**Who it is for**
- Battery plants that clean their own floors with their own machines, and repair them with their own fitters.
- Carbon dust settles there day and night. People and trucks share the aisles.

**What we need**
An autonomous floor scrubber: it scrubs, picks the water up again, and docks by itself.

**Targets**
- Scrubbed strip: at least 600 mm.
- Brush load: at least 25 kg, held as the brushes wear.
- Speed: at least 1 m/s.
- Clean water 90 litres, dirty water 81 litres.
- 3.5 hours on a charge, at 24 V to suit the site's hand chargers.
- Passes a door 1,000 mm wide and turns round in a 1,200 mm aisle.
- No taller than 1,250 mm.
- Empty mass at most 280 kg.
- Crosses 10 mm thresholds.

**Site and safety**
- Wet floors with detergent. Fine carbon must not leave with the exhaust air.
- Built to IEC 63327. Touching anything with its front must stop it.

**The existing dock (heights from the floor)**
- Two sprung charging contacts on the centre line, at 777 and 812 mm; 64 A, 20 N each.
- A fill nozzle on the centre line, through a window 100 x 52 mm centred at 720 mm.
- A drain trough 205 mm right of centre, entering between 267 and 285 mm.

**Upkeep**
- Brushes change without tools; everything else with hand tools on site.
- A snagged pickup must let go, not break.

**Making and money**
- 300 a year, from a builder of ride-on scrubbers.
- No budget for large moulds. The deburring tumbler takes nothing longer than 300 mm.
- Mid-priced for its class: buyers pay for uptime, not for looks.

**Design reasoning**

**Turning in the aisle**

The 1,200 mm aisle settles the layout. With a steered front wheel the machine turns about its rear axle. If that axle is 150 mm from the tail, the nose corners are some 840 mm away, and the circle is almost 1.7 m. Two driven wheels near the middle turn it on the spot. I put the axle 445 mm behind the nose and 475 mm ahead of the tail, and cut the body's corners to an octagon. The farthest point is then the handle of the drain hose's tap, 563 mm from the centre, so the circle is 1,127 mm.

Full of clean water it weighs about 342 kg. If the castors carried nothing, each drive wheel would bear 342 x 9.81 / 2 = 1,680 N. To climb a 10 mm step from rest, a 200 mm wheel needs 1,680 x 0.0436 = 73 N m. The geared servo gives 28 N m rated and 80 peak. Rated torque on both wheels pushes with 560 N, and 690 degrees a second gives 1.2 m/s.

I could hang the wheel on the gearbox shaft, but then every knock lands in an expensive bought part. A stub axle in two 6205 bearings takes the load. The tyre's middle is 55.5 mm from the inner bearing and the bearings are 25 mm apart, so the outer one sees 1,680 x 55.5 / 25 = 3.7 kN, against a static rating of 7.8. A sideways shove of 1,000 N at the floor can add 1,000 x 100 / 25 = 4 kN, which leaves almost no reserve, so before release the bearings must become larger or move apart. Any bearing shop sells them.

Three sprung castors steady the body, and give 20 mm so that the drive wheels keep their grip on a threshold.

**Three small brushes**

Two discs could scrub 600 mm. They would be 310 mm each and, staggered to overlap by 20, take 420 mm of length. Three 250 mm discs, with the middle one 110 mm behind, take 360 mm and scrub 710. The outer two fit ahead of the wheels, and the middle one reaches back between them.

The deck and brushes weigh under 20 kg by my estimate, so a floating deck misses the 25 kg target. A self-locking 1,000 N actuator presses it down through a load cell and a rubber mount of 25 N/mm. Without the rubber, the screw would be rigid over every bump. It has 25 mm of downward travel for wear and lifts 50. The deck rocks on one pin through a yoke, so a load on one outer brush doesn't cock the two guide posts sideways until the deck meets its stops, at 2 degrees.

At 25 kg each brush carries 82 N. With friction of 0.5 at a 100 mm radius that is 4.1 N m, and the motors are rated at 7. Magnets hold each disc up and pins drive it, so a hand can pull it off through a skirt door.

**Getting the water back**

A fixed squeegee would leave water at the outside of each turn. Mine trails from a pivot and swings 20 degrees each way, and its blade is 893 mm wide behind a 710 mm strip. Two knobs clamp it in slots open to the rear, so a snagged beam pulls out. The suction hose has a push-on cuff at the beam, as a clip there would hold the beam by its hose.

A 500 N actuator lifts it. Its lever about the arm's pivot is 79 mm, which gives 39 N m; a 10 kg beam, centred about 250 mm out, needs 25. The blade's tips rise 34 mm, but a beam that has rolled to its stop droops by 22 there. That leaves 12 mm above the floor, only 2 more than a 10 mm threshold, which is thin.

**Water by gravity**

One shell with a flexible bag would save about 80 litres of room, but the owner would have to clean and patch the bag. The height limit lets me stack two rigid tanks instead. The dock's heights suit this: its nozzle at 720 mm is above the clean tank's 609 mm level, and the dirty tank's floor at 650 is above the trough. Both flows need no pump. The drain valve shuts without power.

Moulded tanks need the large tools that we don't have, so both are 2 mm stainless 304, laser-cut, bent and welded, with baffles. I expect the blower to pull about 14 kPa. The dirty tank's flat panels span farthest at its sides, 306 mm high, so their edges see at most 0.5 x 0.014 x 306² / 2² = 164 MPa, under the steel's 205 or so. The first tanks get a vacuum test; the welds' fatigue from the blower's starts must still be worked out.

The blower's exhaust passes an H13 cartridge in a sealed canister, then a hose to below the base.

**Frame and skin**

A 6 mm laser-cut base plate carries the running gear, and its holes place the deck's guides and the squeegee's post. A bolted upper frame of 30 mm box tube carries the dirty tank, and two dowels place it. Both are mostly S235, powder coated after welding; the brush deck is anodised aluminium.

The covers are vacuum-formed ABS, 3 mm thick, on cheap tools. That asks for walls that leave the tool, 5 mm radii on its ridges and 6 mm corners for the router. Small odd shapes such as visors and the dock insert are printed in nylon. Only the debris basket gets a mould, a small one.

Long edges can't be tumbled. The squeegee's straps, the laser slot's floor and the dark front panel are brushed as blanks to a 0.3 mm break. Other long sheets, such as the console and the roof ribs, still need their edges broken by hand.

**Power, leads and stopping**

Three brushes take 3 x 4.1 x 25 = 310 W at the shaft, and the blower 550. With losses, driving and electronics I count 1,100 W. A 25.6 V, 160 Ah iron-phosphate battery holds 4,096 Wh. It sits low, ahead of the axle.

The electronics box is behind the front panel, with its fuses under a clear cover. Leads leave it through sealed entry plates, and have slack at the deck, the squeegee and the doors. The suction hose lies in an S behind the clean tank and pays out as the squeegee swings.

The stop button, three contact edges and a front safety scanner open a safety relay, which takes the torque off the wheels. The scanner looks out through the same slot that admits the dock's trough. Near an obstacle it holds the speed to 0.1 m/s, from which the machine must stop within the edges' 12 mm of give. They switch after 3 mm, and 0.09 s of delay uses up the rest, so the relay's and brakes' times have to be worked out before release.

**Building and mending it**

The base comes first with wheels and castors, then the clean tank, the upper frame and the deck from below. The dirty tank, battery, plumbing, blower and electronics follow, then squeegee and covers. Roof lids open over the dirty tank's manholes, and side hatches over pumps and valves. The battery is the awkward job: it slides out to the left, but only with that side panel and the pump stand off.

**Check against the brief**

- Strip: met, 710 mm.
- Brush load: the actuator has ample force, 1,000 N for 245; control through wear to be tested.
- Speed: met, 1.2 m/s.
- Water: met, about 90 litres up to the clean tank's overflow and 81 up to the dirty tank's float.
- Running time: 4,096 / 1,100 = 3.7 hours new. It uses 94% of the battery for 3.5, so an aged one will fall short. To be tested. A question for the buyer: must an aged one last 3.5 too? With a fifth lost, 200 Ah gives 5,120 x 0.8 / 1,100 = 3.7, but it needs more room and puts some 9 kg more on tight wheel bearings. The model has the 160 Ah one.
- 24 V: met, 25.6 V nominal. Whether the hand chargers suit its 29.2 V end of charge is a question for the buyer.
- Door: met, 895 mm wide, when it drives straight through. In a turn the squeegee swings out to 500 mm from the centre line.
- Aisle: met, 1,127 mm, with 36 mm each side; steering accuracy must stay inside that.
- Height: met, 1,115 mm.
- Mass: met at 240 kg specified; my piece-by-piece sum is nearer 252, still inside.
- Thresholds: missed in wet doorways, elsewhere to be tested wet. From rest the tyre needs friction of 0.48, and the lifted squeegee has only the 2 mm named above. Wet with detergent it will hardly grip so well, so the controller backs the machine off and takes a threshold with a run-up, at a speed that the test has to find. With no grip at all the climb takes √(2 x 9.81 x 0.01) = 0.44 m/s. But doorposts, some 52 mm off each side, set off the scanner's limit of 0.1, and that speed is worth only 0.1² / (2 x 9.81) = 0.0005 m of climb. Before release a scanner field has to be worked out that leaves out the posts and still sees a person ahead of the machine's whole width; the model has none. The test must also show that the wheel bearings stand the knock and that the squeegee still clears when the body bounces.
- Exhaust: H13 filter fitted; leakage to be tested.
- Water and dust inside: open. The wheel motors aren't specified as sealed, and the electronics box's filter fan may let in fine, conducting carbon. It needs sealed motors and a closed box cooled through its walls.
- IEC 63327: to be tested.
- Stopping on touch: missed for overhanging and low things. The edges sit 48 to 70 mm above the floor, so a table top can touch the panels above them, and a truck's forks can pass under the scanner's slot, 262 mm up, and meet the edges at full speed; there the camera and sonars must stop the machine first. They may miss either, and from 1.2 m/s even braking at 3 m/s² takes 1.2² / (2 x 3) = 0.24 m, more than a cover could give. So before release it needs a safety-rated 3D camera that slows it to 0.1 m/s ahead of such things too, and a touch-sensitive cover above the edges, wired to the safety relay, with the same 12 mm of give and openings for the scanner and the dock. The model has neither.
- Dock: met as drawn, with contacts at 777 and 812 mm and the fill window at 720. The trough has 5 mm over it and 6 under; tilt and tyre wear are to be checked against that.
- Brushes without tools: met.
- Other work with hand tools: partly missed. Wheel bearings and tyres are press fits, and some sensors are bonded in. Axle units, rims and covers unscrew, so a fitter can swap them whole; whether that will do is still to be asked of the buyer.
- Snagging: to be tested. The slots let the beam go, and its suction hose is only pushed on; the test has to settle the cuff's pull-off force.
- Large moulds: met. The only injection mould is the small basket's, and the covers need just simple forming tools. Tumbler: partly met. The long parts named above are brushed instead, but other long sheets still need their edges broken by hand. Cost: not costed; parts and labour for 300 a year must be priced first.

design.py (build123d, millimetres) builds the pieces and their assembly, and ends with product, the parts list, where each made piece names the folder of its shop programs. Its other words: bodies: what moves as one, the first standing still; joins: how the copies of a body hold; joints: a tree, each at 0 in the pose drawn; stops: copies that meet at the end of a range; loops: pins that close a linkage; rolls: how it runs on the floor; cables: drawn only; order: each copy with the way it comes from, and how far; show: about six seconds of the product at work; along: threaded on before the wire is fixed; carries: the load of its use; yearly: how many are made in a year; spec: the ratings, loads, sizes and flows of such a product; drives: what moves each axis; tools: tool points with their payload. Part 1 of 6:

FILE: design.py
"""Driverless scrubber-dryer: two drive wheels, three disc brushes on a lifting deck, a trailing squeegee.
The origin lies on the floor under the middle of the drive axle; +y is forward and +x the robot's right."""
import math
from collections import namedtuple
from functools import cache

from build123d import *


CUT, KEEP = Mode.SUBTRACT, Mode.INTERSECT
LOW = (Align.CENTER, Align.CENTER, Align.MIN)
UP, DOWN, FORE, AFT, RIGHT, LEFT = (0, 0, 1), (0, 0, -1), (0, 1, 0), (0, -1, 0), (1, 0, 0), (-1, 0, 0)
SIDES = (-1, 1)  # left, right
CLEAR = {3: 3.4, 4: 4.5, 5: 5.5, 6: 6.6, 8: 9}  # clearance holes
BEND_R = {2: 2, 3: 4}  # inner bend radius by sheet thickness
PITCH = {3: 0.5, 4: 0.7, 5: 0.8, 6: 1, 8: 1.25}
LEAD_IN = 0.5
EDGE_BREAK = 0.3  # what the brush takes off the cut edges of long bent or rolled sheet

# ---- Body: an octagon in plan
HALF_W, NOSE_Y, TAIL_Y, NOSE_X, TAIL_X, SIDE_FRONT, SIDE_REAR = 420, 445, -475, 255, 235, 280, -315
SKIRT_Z, HEM_Z, PANEL_TOP, ROOF_FOOT, EAVES_Z, ROOF_Z, TOP_Z = 48, 172, 922, 924, 934, 1063, 1115
ROOF_X, ROOF_FRONT, ROOF_REAR = 298, 300, -310
WALL, SEAM = 3, 2.5  # formed wall, and the gap round lids
TOOL_ROOM = 120  # how far a forming tool may reach under its cover
TRIM_R, BLEND = 6, 5  # inside corner that the router leaves, and radius on the forming tools' ridges
WAIST_DEPTH, WAIST_Z = 25, (228, 262, 315, 345)
SLOT_END, DOOR_TOP, DOOR_REAR, BUMPER_X, FLARE, FLARE_Z, LIP_Z = 348, 297, 131, 103, 9, 88, 70
EDGE_DEPTH, EDGE_Z = 18, (SKIRT_Z + LIP_Z) / 2  # the touch edge leads all else by 16
GRIP_X, GRIP_Z, GRIP_DEPTH, GRIP_RUN = 130, (100, 200), 8, 14  # finger recess of each skirt door
GROOVE_D, GROOVE_Z, GROOVE_Y, SILL_OVAL = 2.5, 352, 155, (45, 20, 378)  # seams, cut half round into the covers
SHOULDER_DEPTH, LEDGE_Z, RIDGE_X, COVE = 13, 965, 336, 4
HATCH_Y, HATCH_Z, HATCH_SIZE, HATCH_DISH, LOCK_OFFSET = 55, 582, (390, 353, 70), (305, 283, 48), 171
SCOOP, SCOOP_DEPTH = [(-68, 902), (-206, 902), (-280, 821), (-280, 684)], 28
FACE_DEPTH, FACE_Z, FACE_END, FACE_RAKE, FACE_PANEL_X = 18, (402, 858), 301, 1.16, 348
CHANNEL_DEPTH, CHANNEL_RUN, CHANNEL_X, CHANNEL_Z = 41, 27, (186, 292), (260, 336, 778)
REAR_HATCH = [(0, HEM_Z), (122, HEM_Z), (122, 477), (78, 521), (0, 521)]
LID_X, LID_Y, LID_CORNERS = (52, 366), (-281, 30), (26, 42)
SERVICE = [(0, 400), (88, 400), (98, 418), (150, 418), (245, 369), (268, 300), (268, 195), (125, 55), (78, 55), (43, 20), (0, 20)]
LASER_Y, PLINTH, ROOF_CAMERA_Y = 107, (158, 124, 13), 240
POD_Z, POD = 930, [(0, -22), (68, -22), (88, 0), (68, 22), (0, 22)]
FILLER_AT = (208, -5)  # on the console
SONAR_SIDE, SONAR_DOOR, SONAR_REAR = (-128, 162), ((205, 122), (290, 125), (203, 126)), (184, 225)

# ---- Frame
BASE_Z, BASE_T, RING_Z, RING_T, TUBE, TUBE_WALL = 210, 6, 899, 5, 30, 3
BASE_TOP, RING_TOP = BASE_Z + BASE_T, RING_Z + RING_T
POST_X, POST_Y, FOOT_T, BEARER_Z, LOW_BEARER_Z, RUNNER_X = 368, (-300, 258), 6, 635, 480, 200
BEARER_TOP = BEARER_Z + TUBE / 2
RAIL_Y, RIB_Y, RIB_SCREW, RIB_BLOCK_X = (-265, 215), (-290, 62), (366, -16), (90, 240)
RIB_T, RIB_SLOT, RIB_SLOT_Z, ROUTER_AT = 3, (100, 26), 988, (-140, 1000)
BLOCK, BLOCK_HOLE, BLOCK_PLAY, TAB, TAB_HOLE, ANGLE_Y, ANGLE_HOLE = (55, 28, 18), 43, 2, (48, 20, 5), 9, 30, 36
SLOT_Y, SLOT_ROOF_Z, FRONT_LASER_Y, SCANNER, SPOUT = 312, 318, 372, (80, 64), (205, 383, 290)
STAND_X, STAND_Y, STAND_ROWS, STAND_PITCH = 293, 130, (300, 380, 460, 520, 570), 120
TRAY_Z, BATTERY, BATTERY_Y = 258, (450, 180, 240), 138
SHELF_T, BLOWER_AT, DUST_AT, MOUNT_PCD, MOUNT_H, FUNNEL_Y, AIR_Z = 6, (190, 297), (-180, 297), 175, 20, 385, (760, 866)
SHELF_TOP, DUST_D, DUST_H, EXHAUST_AT, EXHAUST_SPIGOT = BEARER_TOP + SHELF_T, 140, 190, (-291, 283), 30
BOX, BOX_T, BOX_AT, BOX_ENTRY_D = (420, 235, 100), 2, (-40, 273, 438.5), 56
SEAT_PCD, SEAT_D = 40, (11, 4, 9, 4, 9, 4, 7, 5, 7, 4, 6, 4)  # round each cable entry plate
FUSES_AT, FUSE_WINDOW, FUSE_SCREW_X = (-150, 88), (76, 40), 49
BOARD, BOARD_AT, BOARD_HOLES, STANDOFF_H = (110, 90, 1.6), (-62, -50), (50, 40), 10
OUTPUTS, BRIDGES, INPUTS = ("PUMP", "DOSING", "VALVE", "DRAIN", "LAMPS", "BLOWER"), ("DECK", "RAM"), ("CLEAN", "DIRTY", "DROP_F", "DROP_R")
SONAR_BUSES = ("SONAR_L", "SONAR_R", "SONAR_T")  # left, right and tail
SOCKETS = {"24 V": (-41, 37), **{name: (-30.5 + 8.6 * k, 38) for k, name in enumerate(OUTPUTS)}, **{name: (24 + 13 * k, 38) for k, name in enumerate(BRIDGES)},
           "CAN": (39, -8), **{name: (-41 + 12 * k, -37) for k, name in enumerate(INPUTS)}, **{name: (8, -37 + 7.5 * k) for k, name in enumerate(SONAR_BUSES)},
           "LOAD CELL": (28, -37)}  # first pins, on the board

# ---- Tanks and their pipes. The clean one overflows at 90 litres; the float stops the blower at 81 litres, 61 mm under the recovery tank's top
Tank = namedtuple("Tank", "x rear front floor top corner baffles window level")
CLEAN, DIRTY, TANK_T = Tank(300, -372, 22, BASE_TOP, 618, 45, (60,), 90, 609), Tank(340, -315, 185, BEARER_TOP, 960, 50, (-60, 60), 170, 897), 2
PIPE_D, SPIGOT_D, SUCTION_D, PIPE_WALL, PIPE_R, STUB, SPIGOT = 25, 30, 38, 1.5, 50, 26, 35
FILL_Z, DRAIN_AT, DRAIN_Z, RINSE_AT, INLET_AT, HOSE_AT, TOP_UP_AT, OUTLET_AT = 580, (322, -230), 410, (310, 60), (-200, 932), (38, 672), (150, -348), (-10, 232)
MANHOLES, MANHOLE_D, MANHOLE_PCD, FLOAT_AT, SUCTION_Y = [(s * -INLET_AT[0], -100) for s in SIDES], 200, 226, ((-120, -345), (100, 30)), -388
OVERFLOW_AT, SUMP_AT = (-110, -175), (-230, -340)
BASKET, BASKET_DRAFT, BASKET_EAR, BASKET_EARS = (190, 92, 2.5), 4, (108, 20), (0, 130, 230)  # diameter, depth and wall; its ears are uneven, so that it goes in one way only
AIR_STUB, BALL_D, BALL_TRAVEL = 15, 45, 25
HOSE_WALL = 3.2  # hoses are drawn free, and stretch on their spigots
MANHOLE_RING_T, PAD_T, AIR_OUT, CHECK_VALVE_L, CAN_AT, CAN = 8, 6, (BLOWER_AT[0], 105), 80, (-348, -150), (60, 150, 280)
FOAM_SQUEEZE, MANHOLE_FOAM, DUST_FOAM, FUNNEL_FOAM = 0.7, 4, 3, 4  # the gaskets are drawn free, and sit at this share of their thickness

# ---- Running gear
WHEEL_D, RIM_D, DRIVE_X, DRIVE_PLATE_T, HOUSING_PCD, WHEEL_PCD = 200, 170, 300, 8, 82, 50
TYRE_Z, BEARING, BEARING_Z, KEY_Z = (40, 90), (25, 52, 15), (2, 27), (-34, -8)  # outward from the drive plate
CASTORS, CASTOR_D, CASTOR_TRAIL, CASTOR_Z, CASTOR_HOLES = [(-175, -230), (175, -230), (0, 355)], 75, 28, 116, (40, 30)
CASTOR_PAD, CASTOR_TUBE, TYRE_RING_PCD = (110, 84, 8), 60, 155
ROCKER_PIVOT, ROCKER_ANGLE = (22, 45), 23  # each castor wheel springs up by 20

# ---- Brush deck
BRUSH_D, BRUSHES, BRISTLE_Z, BRUSH_Z = 250, [(-230, 235), (0, 125), (230, 235)], 28, 44
DECK_Z, DECK_T, DECK_RANGE, LIFT_Y, GUIDE_X, GUIDE_D, BUSH_D = 68, 8, (-25, 50), 255, 105, 20, 23
DECK_TOP, LIFT_EYE_Z, CELL_H, MOTOR_PCD, HUB_PCD, SLEEVE_PCD = DECK_Z + DECK_T, 442, 22, 98, 70, 50
DRIP_Y, MANIFOLD_AT, SPRING_H = -70, (-120, 170), 40
TROUGH, TROUGH_HOLE = (150, 124, 8), 12  # in each brush: outer and inner diameter and depth, and the holes in its floor
YOKE, YOKE_GAP, DECK_PIN_Z, DECK_LUG, YOKE_PLAY, LIFT_CASE = (250, 25, 35), 4.4, 92, (50, 10, 28), 0.4, 212  # the deck rocks under the yoke
YOKE_Z, YOKE_TOP, DECK_ROLL = DECK_TOP + YOKE_GAP, DECK_TOP + YOKE_GAP + YOKE[2], round(math.degrees(math.atan(2 * YOKE_GAP / YOKE[0])), 1)

# ---- Hinges of the skirt doors, and what backs the bumper
DOOR_AXIS, DOOR_ANGLE, DOOR_POST_D, KNUCKLE, KNUCKLE_Z, DOOR_PLATE_T = (402, 114), 70, 18, (26, 20), (63, 198.5), 6
BAR, BAR_WALL, BAR_R, BAR_ENDS = 20, 2, 60, (150, 115)  # square tube in each door's lip, from this y to this x
STOP_TAB, STOP_TAB_Z, STOP_TAB_ANGLE, DOWEL, DOWEL_R = (66, 18), 191, 215, (8, 24), 58
BUMPER_PLATE_Z, BUMPER_LEG_X, CATCH_X, CATCH_HOLE = 50, 90, 140, 14

# ---- Squeegee: the front blade is the flatter arc, and closes on the rear one at the tips; angles from straight astern
ARC_Y, FRONT_ARC_Y, BEAM_Z, BEAM_T, BEAM_FOOT, BEAM_INNER_R, STRAP_Z = 457, 798, 50, 8, 20, 829, 37
BEAM_TOP, MOUNT_T = BEAM_Z + BEAM_T, 5
Strip = namedtuple("Strip", "radius thickness angle z0 z1 centre", defaults=(ARC_Y,))
FRONT_STRAP, FRONT_BLADE, FRONT_WALL = (Strip(*sizes, BEAM_Z, FRONT_ARC_Y) for sizes in ((1170, 2, 20.5, 24), (1172, 3, 21.1, 0), (1175, 5, 19.1, BEAM_FOOT)))
REAR_WALL, REAR_BLADE, REAR_STRAP = Strip(866, 5, 30, BEAM_FOOT, BEAM_Z), Strip(871, 4, 30.7, 0, BEAM_Z), Strip(875, 2, 29, 24, BEAM_Z)
FRONT_SCREW_ANGLES, REAR_SCREW_ANGLES, TIP_ANGLE, NOTCH_ANGLES = (-18, -11, -4, 4, 11, 18), (-14, 0, 14), 27.5, range(-16, 17, 4)
BEAM_R, KNOB_ANGLES, ROLLER_R, ROLLER_ANGLE, ROLLER_SLEEVE_H = 852.5, (8.5, 22), 858, 28.5, 30.8
SUPPORT_REACH, SUPPORT_D, SUPPORT_TRAIL, BLADE_FLEX = 72, 40, 14, 4  # the blades are drawn straight; at work they bend over by this much, until the wheels bear
PORT_LENGTH, PORT_LEAN = 35, 15  # the suction port leans aft, so that its hose clears the base plate with the beam lifted and swung
SWING_Y, SWING_ANGLE, SWING_Z, SWING_W, ARM_T = -70, 20, (76, 196), 40, 3
SWING_FLANGE, SWING_PLAY = 2, 0.6  # each bush's flange, and the block's end play on its post
SWING_D, SWING_BUSH_D, ARM_BUSH_D, BUFFER, BUFFER_Z, LUG_T, TAB_PIN = 25, 28, 12, (25, 20), 101, 8, 17
ARM_PIVOT, RAM_EYE, ROD_EYE, RAM_RANGE, FLOAT_SLOT = (-105, 90), (-112, 174), (-285, 90), (-8, 14), 16  # y and z
ROLL_Y, ROLL_Z, ROLL_BLOCK, ROLL_GAP, PITCH_BOLT, PITCH_SLOT = -338, 76, (36, 44), 1, (9, 97), 2  # the beam rocks on a pin, in a block that is set for the blades' angle

# ---- Console, from the middle of the rear slope
CONSOLE_T, SCREEN_Y, SCREEN_STUDS, HANDWHEEL_AT, STOP_AT, KEY_AT, TOGGLE_AT = 2.5, -4, (116, 55), (-190, -5), (143, 68), (202, 68), (143, 20)
BUTTONS_AT = [(-152, -48), (-146, -70), (146, -62)]
CONTACT_THREAD, LUG_SLEEVE = 6.4, 12.5
HINGE_AXIS = (14, -8)  # from the seam, under the fixed panel
FANS, FAN_HOLES, FAN_D = [(130, 10), (-130, 10)], (35.75, 35.75), 76
INSERT_Z, INSERT_SCREWS, CONTACT_Y, FILL_WINDOW = 746, (66, 68), (31, 66), (100, 52, -26)


# ======================================================================== Features that many pieces share
def on(point, normal=UP, x_dir=None):
    """A place whose z axis is the normal."""
    return Location(Plane(origin=point, z_dir=normal, x_dir=x_dir) if x_dir else Plane(origin=point, z_dir=normal))


def whole(half):
    """An outline from its right half."""
    return [*half, *((-p[0], *p[1:]) for p in reversed(half) if p[0])]


def paired(points):
    return [(side * p[0], *p[1:]) for side in SIDES for p in points]


def corners(x, y):
    return [(-x, -y), (x, -y), (x, y), (-x, y)]


def circle_of(diameter, count, start=0):
    return [(diameter / 2 * math.cos(math.radians(a)), diameter / 2 * math.sin(math.radians(a))) for a in (start + 360 * k / count for k in range(count))]


def octagon(width, height, corner, x=0, y=0):
    w, h = width / 2, height / 2
    return [(x + a, y + b) for a, b in whole([(w - corner, -h), (w, corner - h), (w, h - corner), (w - corner, h)])]


def anticlockwise(points):
    return points if sum(a[0] * b[1] - a[1] * b[0] for a, b in zip(points, points[1:] + points[:1])) > 0 else points[::-1]


def outline(points, outer=0, inner=0, grow=0):
    """A sketch through the points, grown by so much, with radii in its outer and inner corners."""
    ring = [Vector(*p) for p in anticlockwise([tuple(p) for p in points])]
    legs = [((p - ring[k - 1]).normalized(), (ring[(k + 1) % len(ring)] - p).normalized()) for k, p in enumerate(ring)]
    turns = [(p + Vector(a.Y + b.Y, -a.X - b.X) * (grow / (1 + a.dot(b))), a.cross(b).Z) for p, (a, b) in zip(ring, legs) if abs(a.cross(b).Z) > 1e-6]
    with BuildSketch() as sketch:
        Polygon(*(p for p, _ in turns), align=None)
        for radius, way in ((outer, 1), (inner, -1)):
            picked = [v for v in sketch.vertices() if any(turn * way > 0 and (Vector(v) - p).length < 1e-4 for p, turn in turns)]
            if radius and picked:
                fillet(picked, radius)
    return sketch.sketch


def rod(diameter, z0, z1, at=((0, 0),), mode=Mode.ADD):
    with Locations(*((x, y, z0) for x, y in at)):
        Cylinder(diameter / 2, z1 - z0, align=LOW, mode=mode)


def block(x0, x1, y0, y1, z0, z1, mode=Mode.ADD):
    with Locations((min(x0, x1), min(y0, y1), z0)):
        Box(abs(x1 - x0), abs(y1 - y0), z1 - z0, align=Align.MIN, mode=mode)


def bore(diameter, places, depth, mode=CUT):
    """Holes that enter at each place, against its z axis."""
    with Locations(*places):
        Cylinder(diameter / 2, depth, align=(Align.CENTER, Align.CENTER, Align.MAX), mode=mode)


def pin_bore(diameter, places, depth):
    """With a lead-in at its mouth."""
    bore(diameter, places, depth)
    with Locations(*places):
        Cone(diameter / 2, diameter / 2 + LEAD_IN, LEAD_IN, align=(Align.CENTER, Align.CENTER, Align.MAX), mode=CUT)


def holes(diameter, points):
    """Round holes in the open sketch."""
    with Locations(*points):
        Circle(diameter / 2, mode=CUT)


def hexagon(flats, z0, z1, mode=Mode.ADD, plane=Plane.XY):
    extrude(plane.offset(z0) * outline(circle_of(flats / math.cos(math.pi / 6), 6)), z1 - z0, mode=mode)


def folded(points, thickness, radius):
    """The section of bent sheet: its middle line runs through the points; radius is the inner one."""
    line = [Vector(*p) for p in points]
    ways = [(b - a).normalized() for a, b in zip(line, line[1:])]
    legs = list(zip([ways[0], *ways], [*ways, ways[-1]]))
    skins = {side: [p + Vector(a.Y + b.Y, -a.X - b.X) * (side * thickness / 2 / (1 + a.dot(b))) for p, (a, b) in zip(line, legs)] for side in SIDES}
    with BuildSketch() as section:
        Polygon(*skins[1], *skins[-1][::-1], align=None)
        for side, skin in skins.items():
            for p, (a, b) in list(zip(skin, legs))[1:-1]:
                fillet(section.vertices().sort_by_distance(p)[0], radius + thickness * (a.cross(b).Z * side > 0))
    return section.sketch


def break_edges(piece, thickness):
    """Along both faces of bent or rolled sheet, which is brushed as a blank."""
    folds = piece.faces().filter_by(GeomType.CYLINDER).edges().filter_by(GeomType.LINE)
    chamfer([edge for edge in piece.edges() if edge not in folds and edge.length > 2 * thickness], EDGE_BREAK)


def lathe_line(steps, outside, edge):
    """The (radius, z) corners of a row of (diameter, from, to) steps, with a chamfer on each edge that stands out. A cone has two diameters."""
    line, ends = [], [d if isinstance(d, tuple) else (d, d) for d, _, _ in steps]
    for k, (_, z0, z1) in enumerate(steps):
        way, straight = 1 if outside else -1, ends[k][0] == ends[k][1]
        for end, z, next_to, along in ((0, z0, k - 1, 1), (1, z1, k + 1, -1)):
            r = ends[k][end] / 2
            drop = (r - ends[next_to][1 - end] / 2) * way if 0 <= next_to < len(steps) else math.inf
            line += [(r - way * edge, z), (r, z + along * edge)][::along] if straight and drop > 2 * edge else [(r, z)]
    return list(dict.fromkeys(line))


Turned = namedtuple("Turned", "outside inside edge", defaults=((), 0.5))


def turned(shape):
    """The half section of a turned piece, to revolve about z."""
    inside = lathe_line(shape.inside, False, shape.edge) or [(0, shape.outside[0][1]), (0, shape.outside[-1][2])]
    return Plane.XZ * outline(lathe_line(shape.outside, True, shape.edge) + inside[::-1])


def bent_tube(points, diameter, wall, radius):
    with BuildLine() as route:
        FilletPolyline(*points, radius=radius)
    with BuildPart() as pipe:
        with BuildSketch(Plane(points[0], z_dir=Vector(points[1]) - Vector(points[0]))):
            Circle(diameter / 2)
            Circle(diameter / 2 - wall, mode=CUT)
        sweep(path=route.wire())
    return pipe.part


@cache
def tube(diameter, inner, length):
    with BuildPart() as piece:
        rod(diameter, 0, length)
        if inner:
            rod(inner, 0, length, mode=CUT)
    return piece.part


def mirrored(piece):
    with BuildPart() as other:
        add(piece)
        mirror(about=Plane.YZ, mode=Mode.REPLACE)
    return other.part


# ======================================================================== The skin: flat facets, each a point and an outward normal
def facet(point, normal):
    return Vector(point), Vector(normal).normalized()


def facet_through(a, b, c):
    """A facet that looks up."""
    normal = (Vector(b) - Vector(a)).cross(Vector(c) - Vector(a))
    return facet(a, normal if normal.Z > 0 else -normal)


def both_sides(facets):
    return [*facets, *(facet((-p.X, p.Y, p.Z), (-n.X, n.Y, n.Z)) for p, n in facets if abs(n.X) > 1e-9)]


def sunk(facets, depth):
    return [(p - n * depth, n) for p, n in facets]


def bevelled(facets, z_flush, z_deep, depth):
    """Upright facets leant over: flush at one height, sunk by depth at the other."""
    return [facet(p + Vector(0, 0, z_flush), n + Vector(0, 0, depth / (z_deep - z_flush))) for p, n in facets]


def dish_walls(frame, points, depth, run):
    """The sloping walls of a hollow whose rim runs through the points."""
    rim = [frame.from_local_coords(p) for p in anticlockwise(list(points))]
    return [facet(a, (b - a).normalized().cross(frame.z_dir) * depth - frame.z_dir * run) for a, b in zip(rim, rim[1:] + rim[:1])]


def dish(frame, points, depth, run):
    return dish_walls(frame, points, depth, run) + [facet(frame.origin - frame.z_dir * depth, -frame.z_dir)]


def faceted(frame, facets, inset):
    """What lies behind all the facets by inset, in the frame's coordinates."""
    body = Solid.make_box(3000, 3000, 3000, Plane((-1500, -1500, -1500)))
    for p, n in facets:
        body = body.split(Plane(frame.to_local_coords(p - n * inset), z_dir=(n.dot(frame.x_dir), n.dot(frame.y_dir), n.dot(frame.z_dir))), Keep.BOTTOM)
    return body


def seen(frame, points):
    """Points of the robot as they lie in a frame."""
    return [tuple(frame.to_local_coords(Vector(p)))[:2] for p in points]


SIDE, NOSE, TAIL = facet((HALF_W, 0, 0), RIGHT), facet((0, NOSE_Y, 0), FORE), facet((0, TAIL_Y, 0), AFT)
CHEEK = facet((HALF_W, SIDE_FRONT, 0), (NOSE_Y - SIDE_FRONT, HALF_W - NOSE_X, 0))
HAUNCH = facet((HALF_W, SIDE_REAR, 0), (SIDE_REAR - TAIL_Y, TAIL_X - HALF_W, 0))
FRONT_SLOPE = facet_through((0, ROOF_FRONT, ROOF_Z), (0, NOSE_Y, EAVES_Z), (NOSE_X, NOSE_Y, EAVES_Z))
REAR_SLOPE = facet_through((0, ROOF_REAR, ROOF_Z), (0, TAIL_Y, EAVES_Z), (TAIL_X, TAIL_Y, EAVES_Z))
ROOF_TOP = facet((0, 0, ROOF_Z), UP)
ROOF_SLOPES = both_sides([
    facet_through((ROOF_X, 0, ROOF_Z), (HALF_W, SIDE_FRONT, EAVES_Z), (HALF_W, SIDE_REAR, EAVES_Z)),
    facet_through((ROOF_X, ROOF_FRONT, ROOF_Z), (HALF_W, SIDE_FRONT, EAVES_Z), (NOSE_X, NOSE_Y, EAVES_Z)),
    facet_through((ROOF_X, ROOF_REAR, ROOF_Z), (HALF_W, SIDE_REAR, EAVES_Z), (TAIL_X, TAIL_Y, EAVES_Z))])

# Each formed cover has a frame whose z is the way it leaves its tool.
ROOF_FRAME = Plane((0, 0, ROOF_FOOT))
SIDE_FRAME = {side: Plane((side * HALF_W, 0, 0), x_dir=(0, side, 0), z_dir=(side, 0, 0)) for side in SIDES}
HATCH_FRAME = {side: Plane((side * HALF_W, HATCH_Y, HATCH_Z), x_dir=FORE, z_dir=(side, 0, 0)) for side in SIDES}
DOOR_FRAME = {side: Plane((side * 350, 350, 0), x_dir=(-1, side, 0), z_dir=(side, 1, 0)) for side in SIDES}
NOSE_FRAME, TAIL_FRAME = Plane((0, NOSE_Y, 0), x_dir=LEFT, z_dir=FORE), Plane((0, TAIL_Y, 0), x_dir=RIGHT, z_dir=AFT)
CONSOLE = Plane((0, (ROOF_REAR + TAIL_Y) / 2, (ROOF_Z + EAVES_Z) / 2), x_dir=RIGHT, z_dir=REAR_SLOPE[1])


def upright(face, x, z, side=1, depth=0):
    """A place on an upright facet, at this x (y on the side facet) and height; its y axis is vertical."""
    p, n = sunk([face], depth)[0]
    x, y = (p.X, x) if abs(n.Y) < 1e-9 else (x, p.Y - (x - p.X) * n.X / n.Y)
    return on((side * x, y, z), (side * n.X, n.Y, 0), (-n.Y, side * n.X, 0))


def sloping(face, x, y, x_dir=RIGHT):
    """A place on a facet of the roof."""
    p, n = face
    return on((x, y, p.Z - ((x - p.X) * n.X + (y - p.Y) * n.Y) / n.Z), n, x_dir)


@cache
def roof_body(inset):
    """The hipped roof, with a sunk shoulder along each side."""
    hull = [ROOF_TOP, FRONT_SLOPE, REAR_SLOPE, *ROOF_SLOPES]
    lip = bevelled(both_sides([SIDE, NOSE, TAIL, CHEEK, HAUNCH]), EAVES_Z, EAVES_Z + 10, 1)
    ridge = both_sides([facet((RIDGE_X, 0, 1023), (1, 0, 0.3)), facet((RIDGE_X, 294, 1023), (1, 0.55, 0.34)), facet((RIDGE_X, -306, 1023), (1, -0.75, 0.37))])
    eaves = faceted(ROOF_FRAME, hull + lip + [facet((0, 0, LEDGE_Z), UP)], inset)
    shoulders = faceted(ROOF_FRAME, [ROOF_TOP, FRONT_SLOPE, REAR_SLOPE, *sunk(ROOF_SLOPES, SHOULDER_DEPTH), *lip], inset)
    coves = [facet(p + (n * n.Z - Vector(UP)) * (p.Z - LEDGE_Z - COVE) / (1 - n.Z ** 2), n + Vector(UP)) for p, n in ridge if abs(n.Y) > 0.1]  # ease the sheet into the ledge's corner
    return eaves.fuse(shoulders, *(faceted(ROOF_FRAME, hull + lip + walls, inset) for walls in (ridge, ridge[::3] + coves))).clean()


@cache
def service_body(inset):
    """Top and front slope of the roof, with the plinth of the top laser."""
    foot, top, height = PLINTH
    plinth = [facet((x, LASER_Y + y, ROOF_Z), (x, y, foot * (foot - top) / 4 / height)) for x, y in circle_of(foot, 8)]
    plinth += [facet((0, 0, ROOF_Z + height), UP), facet((0, 0, ROOF_Z - 20), DOWN)]
    return faceted(ROOF_FRAME, [ROOF_TOP, FRONT_SLOPE], inset).fuse(faceted(ROOF_FRAME, plinth, inset)).clean()


SCOOP_WALLS = dish_walls(SIDE_FRAME[1], SCOOP, 1.2, 1)


@cache
def side_body(inset):
    """The right side: waist groove, triangular scoop, and an edge that turns in."""
    frame, (z0, z1, z2, z3), floor = SIDE_FRAME[1], WAIST_Z, HALF_W - WAIST_DEPTH
    waist = [(p, -n) for p, n in sunk([SIDE], WAIST_DEPTH) + bevelled([SIDE], z0, z1, WAIST_DEPTH) + bevelled([SIDE], z3, z2, WAIST_DEPTH)]
    waist.append(facet((floor, -180, 0), (-125, -WAIST_DEPTH, 0)))
    a, b = (frame.from_local_coords(p) for p in (SCOOP[0], SCOOP[3]))
    p, n = facet_through(a, b, (HALF_W - SCOOP_DEPTH, -232, 850))
    scoop = SCOOP_WALLS[:3] + [(p, -n)]
    arch = dish(frame, [(-500, -100), (62, -100), (-202, HEM_Z + 8), (-500, HEM_Z + 8)], 20, 20)
    return faceted(frame, [SIDE, *bevelled([SIDE], SKIRT_Z + 8, SKIRT_Z, 8)], inset).cut(*(faceted(frame, f, -inset) for f in (waist, scoop, arch))).clean()


@cache
def hatch_body(inset):
    frame = HATCH_FRAME[1]
    return faceted(frame, [SIDE], inset).cut(faceted(frame, dish(frame, octagon(*HATCH_DISH), 12, 24), -inset))


@cache
def surround_body(inset):
    """The nose and both cheeks, with a wedge taken out for the dark panel."""
    walls = both_sides([NOSE, CHEEK])
    under = bevelled(walls, WAIST_Z[3], WAIST_Z[2], WAIST_DEPTH)
    wedge = [facet((0, NOSE_Y, FACE_Z[0]), (0, -FACE_RAKE, -1)), facet((0, NOSE_Y, FACE_Z[1]), (0, -FACE_RAKE, 1)), facet((0, FACE_END, 0), AFT)]
    frame = faceted(NOSE_FRAME, walls + under, inset).cut(faceted(NOSE_FRAME, wedge, -inset))
    return frame.fuse(faceted(NOSE_FRAME, sunk(walls, FACE_DEPTH) + under, inset), faceted(NOSE_FRAME, sunk(walls, WAIST_DEPTH), inset)).clean()


def skirt(frame, walls, inset):
    """Skirt below the waist, with a flared foot."""
    parts = (walls + bevelled(walls, WAIST_Z[0], WAIST_Z[1], WAIST_DEPTH), sunk(walls, WAIST_DEPTH), bevelled(walls, FLARE_Z, LIP_Z, -FLARE) + sunk(walls, -FLARE))
    first, *rest = (faceted(frame, p, inset) for p in parts)
    return first.fuse(*rest).clean()


@cache
def door_body(inset):
    z0, z1 = GRIP_Z
    recess = dish(NOSE_FRAME, [(-GRIP_X, z0), (0, z0), (0, z1), (-GRIP_X, z1)], GRIP_DEPTH, GRIP_RUN)
    return skirt(DOOR_FRAME[1], [SIDE, CHEEK, NOSE], inset).cut(faceted(DOOR_FRAME[1], recess, -inset)).clean()


@cache
def bumper_body(inset):
    """Stands out as far as the doors' lips; its ends turn in."""
    walls = sunk([NOSE], -FLARE)
    return faceted(NOSE_FRAME, walls + both_sides([facet((BUMPER_X, NOSE_Y, 0), (1, 1, 0))]) + bevelled(walls, WAIST_Z[0], WAIST_Z[1], WAIST_DEPTH), inset)


@cache
def rear_body(inset):
    """The tail and both rear corners, with a hose channel down each edge."""
    walls, (x0, x1), (z0, z1, top) = both_sides([TAIL, HAUNCH]), CHANNEL_X, CHANNEL_Z
    middle, knee, channels = (z0 + z1) / 2, 172, []
    down = [(x0, z0 + x0 - knee), (x1, z0 + x1 - knee), (x1, top - (x1 - TAIL_X)), (TAIL_X, top), (x0, top - (TAIL_X - x0))]
    slant = [(127, z0), (knee, z0), (x1, z0 + x1 - knee), (x1, z1 + x1 - 142), (127, z1 - 15)]
    across = [(22, middle), (44, z0), (knee, z0), (knee + z1 - z0, z1), (44, z1)]  # on the left only, for the drain hose
    for side, legs in ((-1, (down, slant, across)), (1, (down, slant))):
        channels += [faceted(TAIL_FRAME, dish(TAIL_FRAME, [(side * x, z) for x, z in leg], CHANNEL_DEPTH, CHANNEL_RUN), -inset) for leg in legs]
    return faceted(TAIL_FRAME, walls + bevelled(walls, HEM_Z + 8, HEM_Z, 8), inset).cut(*channels).clean()


@cache
def lens_body(inset):
    """Lies on the right rear edge."""
    return faceted(TAIL_FRAME, [TAIL, HAUNCH], inset - WALL)


def window(points, grow=0):
    return outline(points, outer=TRIM_R, grow=grow)


def sonar_slot(frame, place):
    """The slot for a sonar's body, as the router sees it."""
    return window(seen(frame, [(place * Pos(x, y, -WALL / 2)).position for x, y in corners(12.5, 25)]))


def cut_windows(*sketches):
    for sketch in sketches:
        add(sketch, mode=CUT)


def lid_points(side=1):
    """Each lid lies over one of the recovery tank's two manholes."""
    (inner, outer), (y0, y1), (rear, front) = LID_X, LID_Y, LID_CORNERS
    return [(side * x, y) for x, y in ((outer, y0), (inner + rear, y0), (inner, y0 + rear), (inner, y1 - front), (inner + front, y1), (outer, y1))]


@cache
def roof_trim():
    console = [(-236, 85), (226, 85), (226, 54), (164, 54), (164, -82), (-208, -82)]
    with BuildSketch() as trim:
        Rectangle(1000, 1100)
        cut_windows(*(window(lid_points(side), SEAM) for side in SIDES), window(whole(SERVICE), SEAM),
                    window(seen(ROOF_FRAME, map(CONSOLE.from_local_coords, console))),
                    window(whole([(0, 420), (72, 420), (92, 442), (92, 462), (0, 462)])))  # notch for the camera pod
        holes(42, seen(ROOF_FRAME, [CONSOLE.from_local_coords((*FILLER_AT, -WALL / 2))]))
    return trim.sketch


@cache
def lid_trim():
    return outline(lid_points(), outer=TRIM_R - SEAM)


@cache
def service_trim():
    with BuildSketch() as trim:
        add(outline(whole(SERVICE), outer=TRIM_R - SEAM, inner=TRIM_R))
        holes(64, [(0, LASER_Y)])
        holes(40, [(0, ROOF_CAMERA_Y)])
    return trim.sketch


@cache
def side_trim():
    front, waist_front, rear, door = SIDE_FRONT - 5, SIDE_FRONT - 17, SIDE_REAR + 5, DOOR_REAR - 5
    edge = [(rear, HEM_Z + 10), (rear + 10, HEM_Z), (-205, HEM_Z), (-88, SKIRT_Z), (door, SKIRT_Z), (door, 272), (door + 28, DOOR_TOP + 3), (waist_front, DOOR_TOP + 3),
            (waist_front, WAIST_Z[2]), (front, WAIST_Z[3] + 4), (front, PANEL_TOP), (rear, PANEL_TOP)]
    with BuildSketch() as trim:
        add(outline(edge, inner=TRIM_R))
        cut_windows(window(octagon(*HATCH_SIZE, HATCH_Y, HATCH_Z), SEAM), sonar_slot(SIDE_FRAME[1], upright(SIDE, *SONAR_SIDE)))
    return trim.sketch


@cache
def hatch_trim():
    return outline(octagon(*HATCH_SIZE), outer=TRIM_R - SEAM)


@cache
def surround_trim():
    edge, waist = HALF_W - 0.5, HALF_W - WAIST_DEPTH - 0.5
    half = [(0, WAIST_Z[2] + 2), (SLOT_END, WAIST_Z[2] + 2), (SLOT_END, DOOR_TOP + 3), (waist, DOOR_TOP + 3), (waist, WAIST_Z[2]), (edge, WAIST_Z[3]),
            (edge, PANEL_TOP), (85, PANEL_TOP), (69, 903), (0, 903)]
    with BuildSketch() as trim:
        add(outline(whole(half), inner=TRIM_R))
        cut_windows(window(whole([(0, 452), (250, 452), (318, 530), (318, 732), (250, 806), (92, 806), (92, 828), (0, 828)])),
                    window(whole([(0, 862), (27, 862), (27, 880), (0, 880)])))
        for side in SIDES:
            cut_windows(window([(side * x, z) for x, z in ((352, 595), (365, 595), (365, 672), (352, 672))]),  # air inlet
                        window([(side * x, z) for x, z in ((272, 899), (332, 899), (332, 912), (272, 912))]))  # for the lamp
    return trim.sketch


def door_sonars(side):
    return [upright(face, *at, side) for face, at in zip((SIDE, CHEEK, NOSE), SONAR_DOOR)]


@cache
def door_trim():
    frame, waist, inner, (z0, z1, _, _) = DOOR_FRAME[1], HALF_W - WAIST_DEPTH, BUMPER_X + 7, WAIST_Z
    slot = upright(CHEEK, SLOT_END, 0, depth=WAIST_DEPTH).position
    rear = DOOR_REAR + WALL  # the router meets this wall at 45 degrees, and leaves its inner edge at DOOR_REAR
    edge = [(HALF_W + FLARE, rear, SKIRT_Z), (HALF_W + FLARE, rear, LIP_Z), (HALF_W, rear, FLARE_Z), (HALF_W, rear, z0), (waist, rear, z1), (waist, rear, 270),
            (waist, rear + 27, DOOR_TOP), (slot.X, slot.Y, DOOR_TOP), (slot.X, slot.Y, z1 - 1), (inner, NOSE_Y - WAIST_DEPTH + 1, z1 - 1),
            (inner, NOSE_Y, z0), (inner, NOSE_Y, GRIP_Z[1]), (inner, NOSE_Y - GRIP_DEPTH, GRIP_Z[1] - GRIP_RUN), (inner, NOSE_Y - GRIP_DEPTH, GRIP_Z[0] + GRIP_RUN), (inner, NOSE_Y, GRIP_Z[0]),
            (inner, NOSE_Y, FLARE_Z), (inner, NOSE_Y + FLARE, LIP_Z), (inner, NOSE_Y + FLARE, SKIRT_Z)]
    with BuildSketch() as trim:
        add(outline(seen(frame, edge), inner=TRIM_R))
        cut_windows(*(sonar_slot(frame, place) for place in door_sonars(1)))
    return trim.sketch


@cache
def bumper_trim():
    return outline(whole([(BUMPER_X, SKIRT_Z), (BUMPER_X, WAIST_Z[1] - 1)]))


@cache
def rear_trim():
    x, top = REAR_HATCH[1][0] + SEAM, REAR_HATCH[-1][1] + SEAM
    half = [(0, top), (REAR_HATCH[3][0] + 1, top), (x, REAR_HATCH[2][1] + 1), (x, HEM_Z), (HALF_W - 0.5, HEM_Z), (HALF_W - 0.5, PANEL_TOP), (0, PANEL_TOP)]
    with BuildSketch() as trim:
        add(outline(whole(half), inner=TRIM_R))
        cut_windows(window(whole([(20, 880), (20, 896)])))  # for the drop sensor's lead
        for side in SIDES:
            cut_windows(sonar_slot(TAIL_FRAME, upright(TAIL, *SONAR_REAR, side)), window([(side * x, z) for x, z in ((213, 805), (226, 805), (226, 885), (213, 885))]))
    return trim.sketch


@cache
def rear_hatch_trim():
    with BuildSketch() as trim:
        add(outline(whole(REAR_HATCH), outer=TRIM_R - SEAM))
        cut_windows(window([(-72, 278), (-36, 278), (-20, 298), (-36, 318), (-72, 318)]))  # the drain hose comes out here
    return trim.sketch


@cache
def lens_trim():
    return outline([(112, 920), (128, 909), (206, 895), (206, 790), (TAIL_X, 776), (256, 790), (256, 893), (408, 908), (416, 920)], inner=TRIM_R)


Cover = namedtuple("Cover", "frame body trim reach")
ROOF, LID = (Cover(ROOF_FRAME, roof_body, trim, (0, 200)) for trim in (roof_trim, lid_trim))
SERVICE_COVER = Cover(ROOF_FRAME, service_body, service_trim, (0, 200))
SIDE_PANEL, SIDE_HATCH = Cover(SIDE_FRAME[1], side_body, side_trim, (-50, 10)), Cover(HATCH_FRAME[1], hatch_body, hatch_trim, (-50, 10))
SURROUND, BUMPER = Cover(NOSE_FRAME, surround_body, surround_trim, (-220, 10)), Cover(NOSE_FRAME, bumper_body, bumper_trim, (-50, 10))
SKIRT_DOOR = Cover(DOOR_FRAME[1], door_body, door_trim, (-220, 80))
REAR_PANEL, REAR_HATCH_COVER = (Cover(TAIL_FRAME, rear_body, trim, (-200, 10)) for trim in (rear_trim, rear_hatch_trim))
REAR_LENS = Cover(TAIL_FRAME, lens_body, lens_trim, (-200, 10))

# Screws that show; each place's x axis points to the panel that carries the tab behind it.
SERVICE_SCREWS = [sloping(face, side * x, y, (side, 0, 0)) for side in SIDES for face, x, y in ((ROOF_TOP, 256, 205), (FRONT_SLOPE, 236, 358))]
CONSOLE_SCREWS = [Location(CONSOLE) * Pos(side * x, y) * Rot(0, 0, 90 + 90 * side) for side in SIDES for x, y in ((278, 88), (222, -88))]
REAR_SCREWS = [on((side * x, TAIL_Y, z), AFT, way) for side in SIDES for x, z, way in ((70, 510, UP), (111, 194, (side, 0, 0)))]
FACE_SCREWS = [upright(face, x, z, side, FACE_DEPTH) * Rot(0, 0, 90 - 90 * side * inward) for side in SIDES
               for face, x, z, inward in ((NOSE, 232, 822, 1), (NOSE, 232, 437, 1), (CHEEK, 336, 712, 1), (CHEEK, 336, 550, 1))]
EDGE_LEAD = upright(NOSE, -70, EDGE_Z + 1, depth=-FLARE)  # the touch edges' leads go in here
DOOR_EDGE_LEAD = {side: upright(SIDE, DOOR_REAR + 13, EDGE_Z, side, -FLARE) for side in SIDES}

# Seams that are cut into a cover: the lines that they follow on its face.
SIDE_GROOVES = [[(HALF_W, SIDE_REAR, GROOVE_Z), (HALF_W, SIDE_FRONT, GROOVE_Z)],
                [(HALF_W, GROOVE_Y, GROOVE_Z - 0.2), (HALF_W, GROOVE_Y, WAIST_Z[3]), (HALF_W - WAIST_DEPTH, GROOVE_Y, WAIST_Z[2]), (HALF_W - WAIST_DEPTH, GROOVE_Y, DOOR_TOP)]]
CHEEK_GROOVES = [[upright(CHEEK, x, GROOVE_Z, side).position for x in (NOSE_X - 2, HALF_W + 2)] for side in SIDES]


@cache
def face_of(cover, inset):
    """All that lies behind the cover's outer face by inset, with the ridges rounded as the sheet lies over its tool."""
    box, (low, high) = cover.trim().bounding_box(), cover.reach
    room = Solid.make_box(box.size.X + 160, box.size.Y + 160, high - low + TOOL_ROOM + 20, Plane((box.min.X - 80, box.min.Y - 80, low - TOOL_ROOM)))
    return (cover.body(WALL + BLEND) & room).solid().offset_3d([], WALL + BLEND - inset, kind=Kind.ARC)


def groove_line(cover, points):
    """In the cover's frame; it rounds the ridges as the sheet does."""
    local = [cover.frame.to_local_coords(Vector(p)) for p in points]
    with BuildLine() as route:
        FilletPolyline(*local, radius=BLEND / 2) if len(local) > 2 else Line(*local)
    return route.wire()


def sill_oval():
    width, height, z = SILL_OVAL
    with BuildSketch() as oval:
        with Locations((0, z)):
            SlotOverall(width, height)
    return oval.sketch.wire()


def side_grooves():
    return [groove_line(SIDE_PANEL, points) for points in SIDE_GROOVES]


def surround_grooves():
    return [groove_line(SURROUND, points) for points in CHEEK_GROOVES] + [sill_oval()]


def formed(cover, screws=(), hole=CLEAR[5], grooves=()):
    """A vacuum-formed wall, routed to its outline and drilled."""
    low, high = cover.reach
    with BuildPart() as panel:
        add(face_of(cover, 0))
        add(face_of(cover, WALL), mode=CUT)
        extrude(Plane.XY.offset(low) * cover.trim(), high - low, dir=UP, mode=KEEP)
        if screws:
            bore(hole, [Location(cover.frame).inverse() * place * Pos(0, 0, 1) for place in screws], WALL + 2)
        for line in grooves:
            sweep(Face(Wire.make_circle(GROOVE_D / 2, Plane(line @ 0, z_dir=line % 0))), line, mode=CUT)
    return panel.part


def make_roof():
    return formed(ROOF, CONSOLE_SCREWS)


@cache
def make_right_roof_lid():
    return formed(LID)


def make_left_roof_lid():
    return mirrored(make_right_roof_lid())


def make_service_cover():
    return formed(SERVICE_COVER, SERVICE_SCREWS)


@cache
def make_right_side_panel():
    return formed(SIDE_PANEL, grooves=side_grooves())


def make_left_side_panel():
    return mirrored(make_right_side_panel())


def make_side_hatch():
    return formed(SIDE_HATCH, [Location(HATCH_FRAME[1]) * Pos(LOCK_OFFSET, 0)], 12.2)


def make_front_surround():
    return formed(SURROUND, FACE_SCREWS, grooves=surround_grooves())


@cache
def make_right_skirt_door():
    return formed(SKIRT_DOOR, [DOOR_EDGE_LEAD[1]])


def make_left_skirt_door():
    return mirrored(make_right_skirt_door())


def make_bumper():
    return formed(BUMPER, [EDGE_LEAD])


def make_rear_panel():
    return formed(REAR_PANEL)


def make_rear_hatch():
    return formed(REAR_HATCH_COVER, REAR_SCREWS)


@cache
def make_right_rear_lens():
    return formed(REAR_LENS)


def make_left_rear_lens():
    return mirrored(make_right_rear_lens())


# ======================================================================== Where things stand
def arc_point(radius, angle, centre=ARC_Y):
    return radius * math.sin(math.radians(angle)), centre - radius * math.cos(math.radians(angle))


def on_arc(radius, angle, way=1, centre=ARC_Y):
    """A screw's place on the squeegee, its head outward or inward."""
    x, y = arc_point(radius, angle, centre)
    return on((x, y, STRAP_Z), (way * x, way * (y - centre), 0), UP)


def moved(points, centre):
    return [(centre[0] + x, centre[1] + y) for x, y in points]


def level(points, z, normal=UP):
    return [on((x, y, z), normal, RIGHT) for x, y in points]


def cover_block(face, x, side, z, depth=WALL):
    """A block bonded to a cover's inner face. Those of the covers that come off for service lie under the top ring or the base plate, and are screwed from below."""
    wall = Plane(upright(face, x, z, side, depth))
    return on(wall.origin, UP if z == RING_TOP else DOWN, -wall.z_dir)


def block_screws(blocks):
    return [place * Pos(BLOCK_HOLE, 0, BLOCK[2]) for place in blocks]


def behind(places):
    """Tabs on the inner face of a formed wall."""
    return [place * Pos(0, 0, -WALL - TAB[2]) for place in places]


NAMED = {-1: "Left", 1: "Right"}
RIB_AT = [Pos(0, RIB_Y[0], RING_TOP) * Rot(0, 0, 180), Pos(0, RIB_Y[1], RING_TOP)]
BLOCKS = {
    **{f"{NAMED[s]} side panel": [cover_block(SIDE, y, s, z) for y, z in ((-256, RING_Z), (-20, RING_Z), (200, RING_Z), (-270, BASE_Z))] for s in SIDES},
    **{f"{NAMED[s]} skirt door": [] for s in SIDES},
    "Front surround": [cover_block(face, x, s, RING_Z) for s in SIDES for face, x in ((NOSE, 150), (CHEEK, 375))],
    "Bumper": [cover_block(NOSE, 45, s, BASE_Z, WALL - FLARE) for s in SIDES],
    "Rear panel": [cover_block(face, x, s, z) for s in SIDES for face, x, z in ((TAIL, 150, RING_TOP), (HAUNCH, 345, BASE_Z))],
    "Roof": [rib * on((s * x, 0, ROOF_Z - WALL - RING_TOP), FORE, DOWN) for rib, x in zip(RIB_AT, RIB_BLOCK_X) for s in SIDES]}
BLOCK_HOLES = [tuple((place * Pos(BLOCK_HOLE, 0, 0)).position) for places in BLOCKS.values() for place in places]
ANGLE_AT = [on((s * (HALF_W - WALL), ANGLE_Y, BASE_TOP), UP, (-s, 0, 0)) for s in SIDES]
KEEPERS = {f"{NAMED[s]} side panel": [on((s * (HALF_W - WALL - BLOCK[1] / 2), HATCH_Y + HATCH_SIZE[0] / 2 + 4, HATCH_Z - BLOCK[0] / 2), FORE, UP)] for s in SIDES}
TABS = {
    "Roof": behind(SERVICE_SCREWS + CONSOLE_SCREWS + [sloping(ROOF_TOP, s * 270, y, way) for s in SIDES for y, way in ((LID_Y[1] - 11, FORE), (LID_Y[0] + 17, AFT))]),
    "Rear panel": behind(REAR_SCREWS), "Front surround": behind(FACE_SCREWS),
    **{f"{NAMED[s]} side panel": behind([on((s * HALF_W, 150, HATCH_Z + k * (HATCH_SIZE[1] / 2 - 9)), (s, 0, 0), (0, 0, k)) for k in SIDES]) for s in SIDES}}
SONARS = {**{f"{NAMED[s]} side panel": [upright(SIDE, *SONAR_SIDE, s)] for s in SIDES}, **{f"{NAMED[s]} skirt door": door_sonars(s) for s in SIDES},
          "Rear panel": [upright(TAIL, *SONAR_REAR, s) for s in SIDES]}
LAMPS = {"Front surround": [upright(CHEEK, 302, 905, s, WALL) for s in SIDES], "Rear panel": [upright(TAIL, 219.5, 845, s, WALL) * Rot(0, 0, 90) for s in SIDES]}
HINGES = {**{f"{NAMED[s]} roof lid": [on((s * (LID_X[0] - SEAM / 2), y, ROOF_Z), UP, (-s, 0, 0)) for y in (-220, -50)] for s in SIDES},
          **{NAMED[s]: [on((s * HALF_W, HATCH_Y - (HATCH_SIZE[0] + SEAM) / 2, HATCH_Z + z), (s, 0, 0), AFT) for z in (-75, 75)] for s in SIDES}}
LOCK_AT = [Location(HATCH_FRAME[s]) * Pos(LOCK_OFFSET, 0) for s in SIDES]
LOCK_DEPTH, CAM_T = WALL + BLOCK[1] + 0.6, 3
VISOR_AT = [Location(NOSE_FRAME) * Pos(0, 873), Location(TAIL_FRAME) * Pos(0, 893)]
VISOR_DEPTH, VISOR_BEVEL, SLIT, DROP_SENSOR = 11, (-12, -5), (88, 2), (40, 8, 8)
VISOR_LAND = 1  # each visor's slopes end on a square rim, not in a feather edge
SENSOR_PLAY, VISOR_WINDOW = 0.6, (-9, 0.5, 3)  # room in each drop sensor's pocket; lower edge, upper edge and depth of the opening for the front one's lead

DROP_SEATS = [on((0, sum(VISOR_BEVEL) / 2, (VISOR_LAND + VISOR_DEPTH) / 2), (0, VISOR_LAND - VISOR_DEPTH, VISOR_BEVEL[1] - VISOR_BEVEL[0]), RIGHT) * Pos(0, 0, -SLIT[1]),  # sees the floor 0.6 m ahead of the nose
              on((0, -12, DROP_SENSOR[1] / 2), AFT, RIGHT)]
POD_AT, POD_SCREWS = Location(NOSE_FRAME) * Pos(0, POD_Z), [(-40, 396), (40, 396)]
FACE_LIFT = 1  # washers hold the dark panel clear of the formed ridges behind it
FACE_Y = NOSE_Y - FACE_DEPTH + FACE_LIFT
INSERT_AT = on((0, FACE_Y + 2, INSERT_Z), FORE, LEFT)
ON_CONSOLE = Location(CONSOLE) * Pos(0, 0, CONSOLE_T)
LASER_Z, LASER_SCREWS, BRACKET_SCREWS = 1037, circle_of(40, 3, 90), [(-20, 1016), (20, 1016)]

DRIVE_AT = [on((s * DRIVE_X, 0, WHEEL_D / 2), (s, 0, 0), UP) for s in SIDES]
POSTS = [(s * POST_X, y) for s in SIDES for y in POST_Y]
FOOT_AT = [Pos(x, y, BASE_TOP) * Rot(0, 0, 180 * (x < 0)) for x, y in POSTS]
FOOT_HOLES, FOOT_DOWEL = [(-36, -13), (-36, 13)], (-36, 0)
DOOR_POSTS = paired([DOOR_AXIS])
DOWEL_ANGLE = STOP_TAB_ANGLE - DOOR_ANGLE - math.degrees(math.asin((STOP_TAB[1] + DOWEL[0]) / 2 / DOWEL_R))
DOOR_STOPS = paired(moved(circle_of(2 * DOWEL_R, 1, DOWEL_ANGLE), DOOR_AXIS))
BAR_FACE, CATCH_Y = NOSE_Y + FLARE - WALL - BAR, NOSE_Y + FLARE - WALL - BAR - 8  # each door shuts with its bar on the bumper plate
TANK_SCREWS = {CLEAN: paired([(288, -360), (270, CLEAN.front + 12)]), DIRTY: paired([(329, POST_Y[0]), (RUNNER_X, DIRTY.front + 13)])}
TRAY_SCREWS, BATTERY_SCREWS, HOLDER_SCREWS = paired([(272, 60), (272, 166)]), paired([(233, 70), (233, 160)]), [(0, -103), (0, 103)]
TERMINALS, CHARGE_PORT = [(180, 40), (120, 40), (180, -40)], (60, 0)  # on the battery: plus, charging plus and minus, and the socket of its protection board
STAND_AT = [Pos(s * STAND_X, STAND_Y, BASE_TOP) * Rot(0, 0, 90 - 90 * s) for s in SIDES]
STAND_FOOT = [(57, -55), (57, 55)]
STAND_ROW = {s: [on((s * STAND_X, STAND_Y, z), (s, 0, 0), (0, s, 0)) for z in STAND_ROWS] for s in SIDES}
SLOT_SCREWS, SLOT_FLOOR_SCREWS, FRONT_LASER_SCREWS = [(x, SLOT_Y - 16) for x in (-180, 0, 180)], [(x, 244) for x in (-250, -120, 120, 250)], paired([(50, FRONT_LASER_Y)])
SHELF_SCREWS, FUNNEL_SCREWS = paired([(70, POST_Y[1]), (290, POST_Y[1])]), paired([(68, FUNNEL_Y - 10)])
BLOWER_FEET, DUST_FEET, DUST_LUGS = circle_of(MOUNT_PCD, 3), circle_of(MOUNT_PCD, 3, 60), circle_of(DUST_D + 14, 6, 30)
GUIDES, MANIFOLD_SCREWS = [(s * GUIDE_X, LIFT_Y) for s in SIDES], moved(paired([(34, 0)]), MANIFOLD_AT)
CABLE_SLOTS, CABLE_SLOT, SUCTION_HOLE, HOSE_HOLE, LASER_LEADS = paired([(271, 112)]), (76, 22), (260, 54), (30, 27), [(-60, 230), (-80, 230)]
GRIPS = {"wheel": (84, 11), "hose": (STAND_Y - HOSE_HOLE[0], 8), "middle": (111, 7), "brush": (121, 7), "spare": (130, 5), "edge": (137, 3), "sonar": (143, 3)}  # y and size of each seat in those slots
SUCTION_AT = (0, CLEAN.rear - 9 - SUCTION_HOLE[1] / 2)

BOX_FRAME = on(BOX_AT, FORE, LEFT)
BOX_BOLTS, BOX_LID_SCREWS = [(x, LOW_BEARER_Z - BOX_AT[2]) for x in (-150, 150)], paired([(221, y) for y in (-95, 0, 95)])
BOX_ENTRIES = [on((s * BOX[0] / 2, 41, 56), (s, 0, 0), (0, 0, s)) for s in SIDES] + [on((x, BOX[1] / 2, 60), FORE, RIGHT) for x in (0, -80)]
RISERS = [tuple((BOX_FRAME * place).position)[:2] for place in BOX_ENTRIES[2:]]
Device = namedtuple("Device", "size places")  # width, length between its two ears, height
DEVICES = {"Wheel drive": Device((36, 100, 80), [Pos(x, -47) for x in (180, 136)]), "Brush drive": Device((30, 100, 76), [Pos(x, -47) for x in (94, 58, 22)]),
           "Contactor": Device((40, 100, 76), [Pos(-145, -47)]), "Safety relay": Device((28, 100, 76), [Pos(-188, -47)]),
           "Computer": Device((48, 130, 80), [Pos(125, 88) * Rot(0, 0, 90)]), "DC converter": Device((48, 70, 30), [Pos(-25, 88) * Rot(0, 0, 90)]),
           "Fuse block": Device((48, 80, 76), [Pos(*FUSES_AT) * Rot(0, 0, 90)])}
ROUTER, ROUTER_PLACE = (48, 50, 26), on((ROUTER_AT[0], RIB_Y[1], ROUTER_AT[1]), FORE, DOWN)  # under the plastic roof, where its aerial has a free way
ROUTER_SCREWS = [ROUTER_PLACE * Pos(0, s * (ROUTER[1] / 2 + 7)) for s in SIDES]
DEVICE_HOLES = [tuple((place * Pos(0, s * (device.size[1] / 2 + 7))).position)[:2] for device in DEVICES.values() for place in device.places for s in SIDES]
STANDOFFS, BOX_LID_T = moved(corners(*BOARD_HOLES), BOARD_AT), 1.5
FAN_SCREWS = [p for fan in FANS for p in moved(corners(*FAN_HOLES), fan)]
FUSE_SCREWS = moved(paired([(FUSE_SCREW_X, 0)]), FUSES_AT)

RAM_WAY = Vector(0, RAM_EYE[0] - ROD_EYE[0], RAM_EYE[1] - ROD_EYE[1])
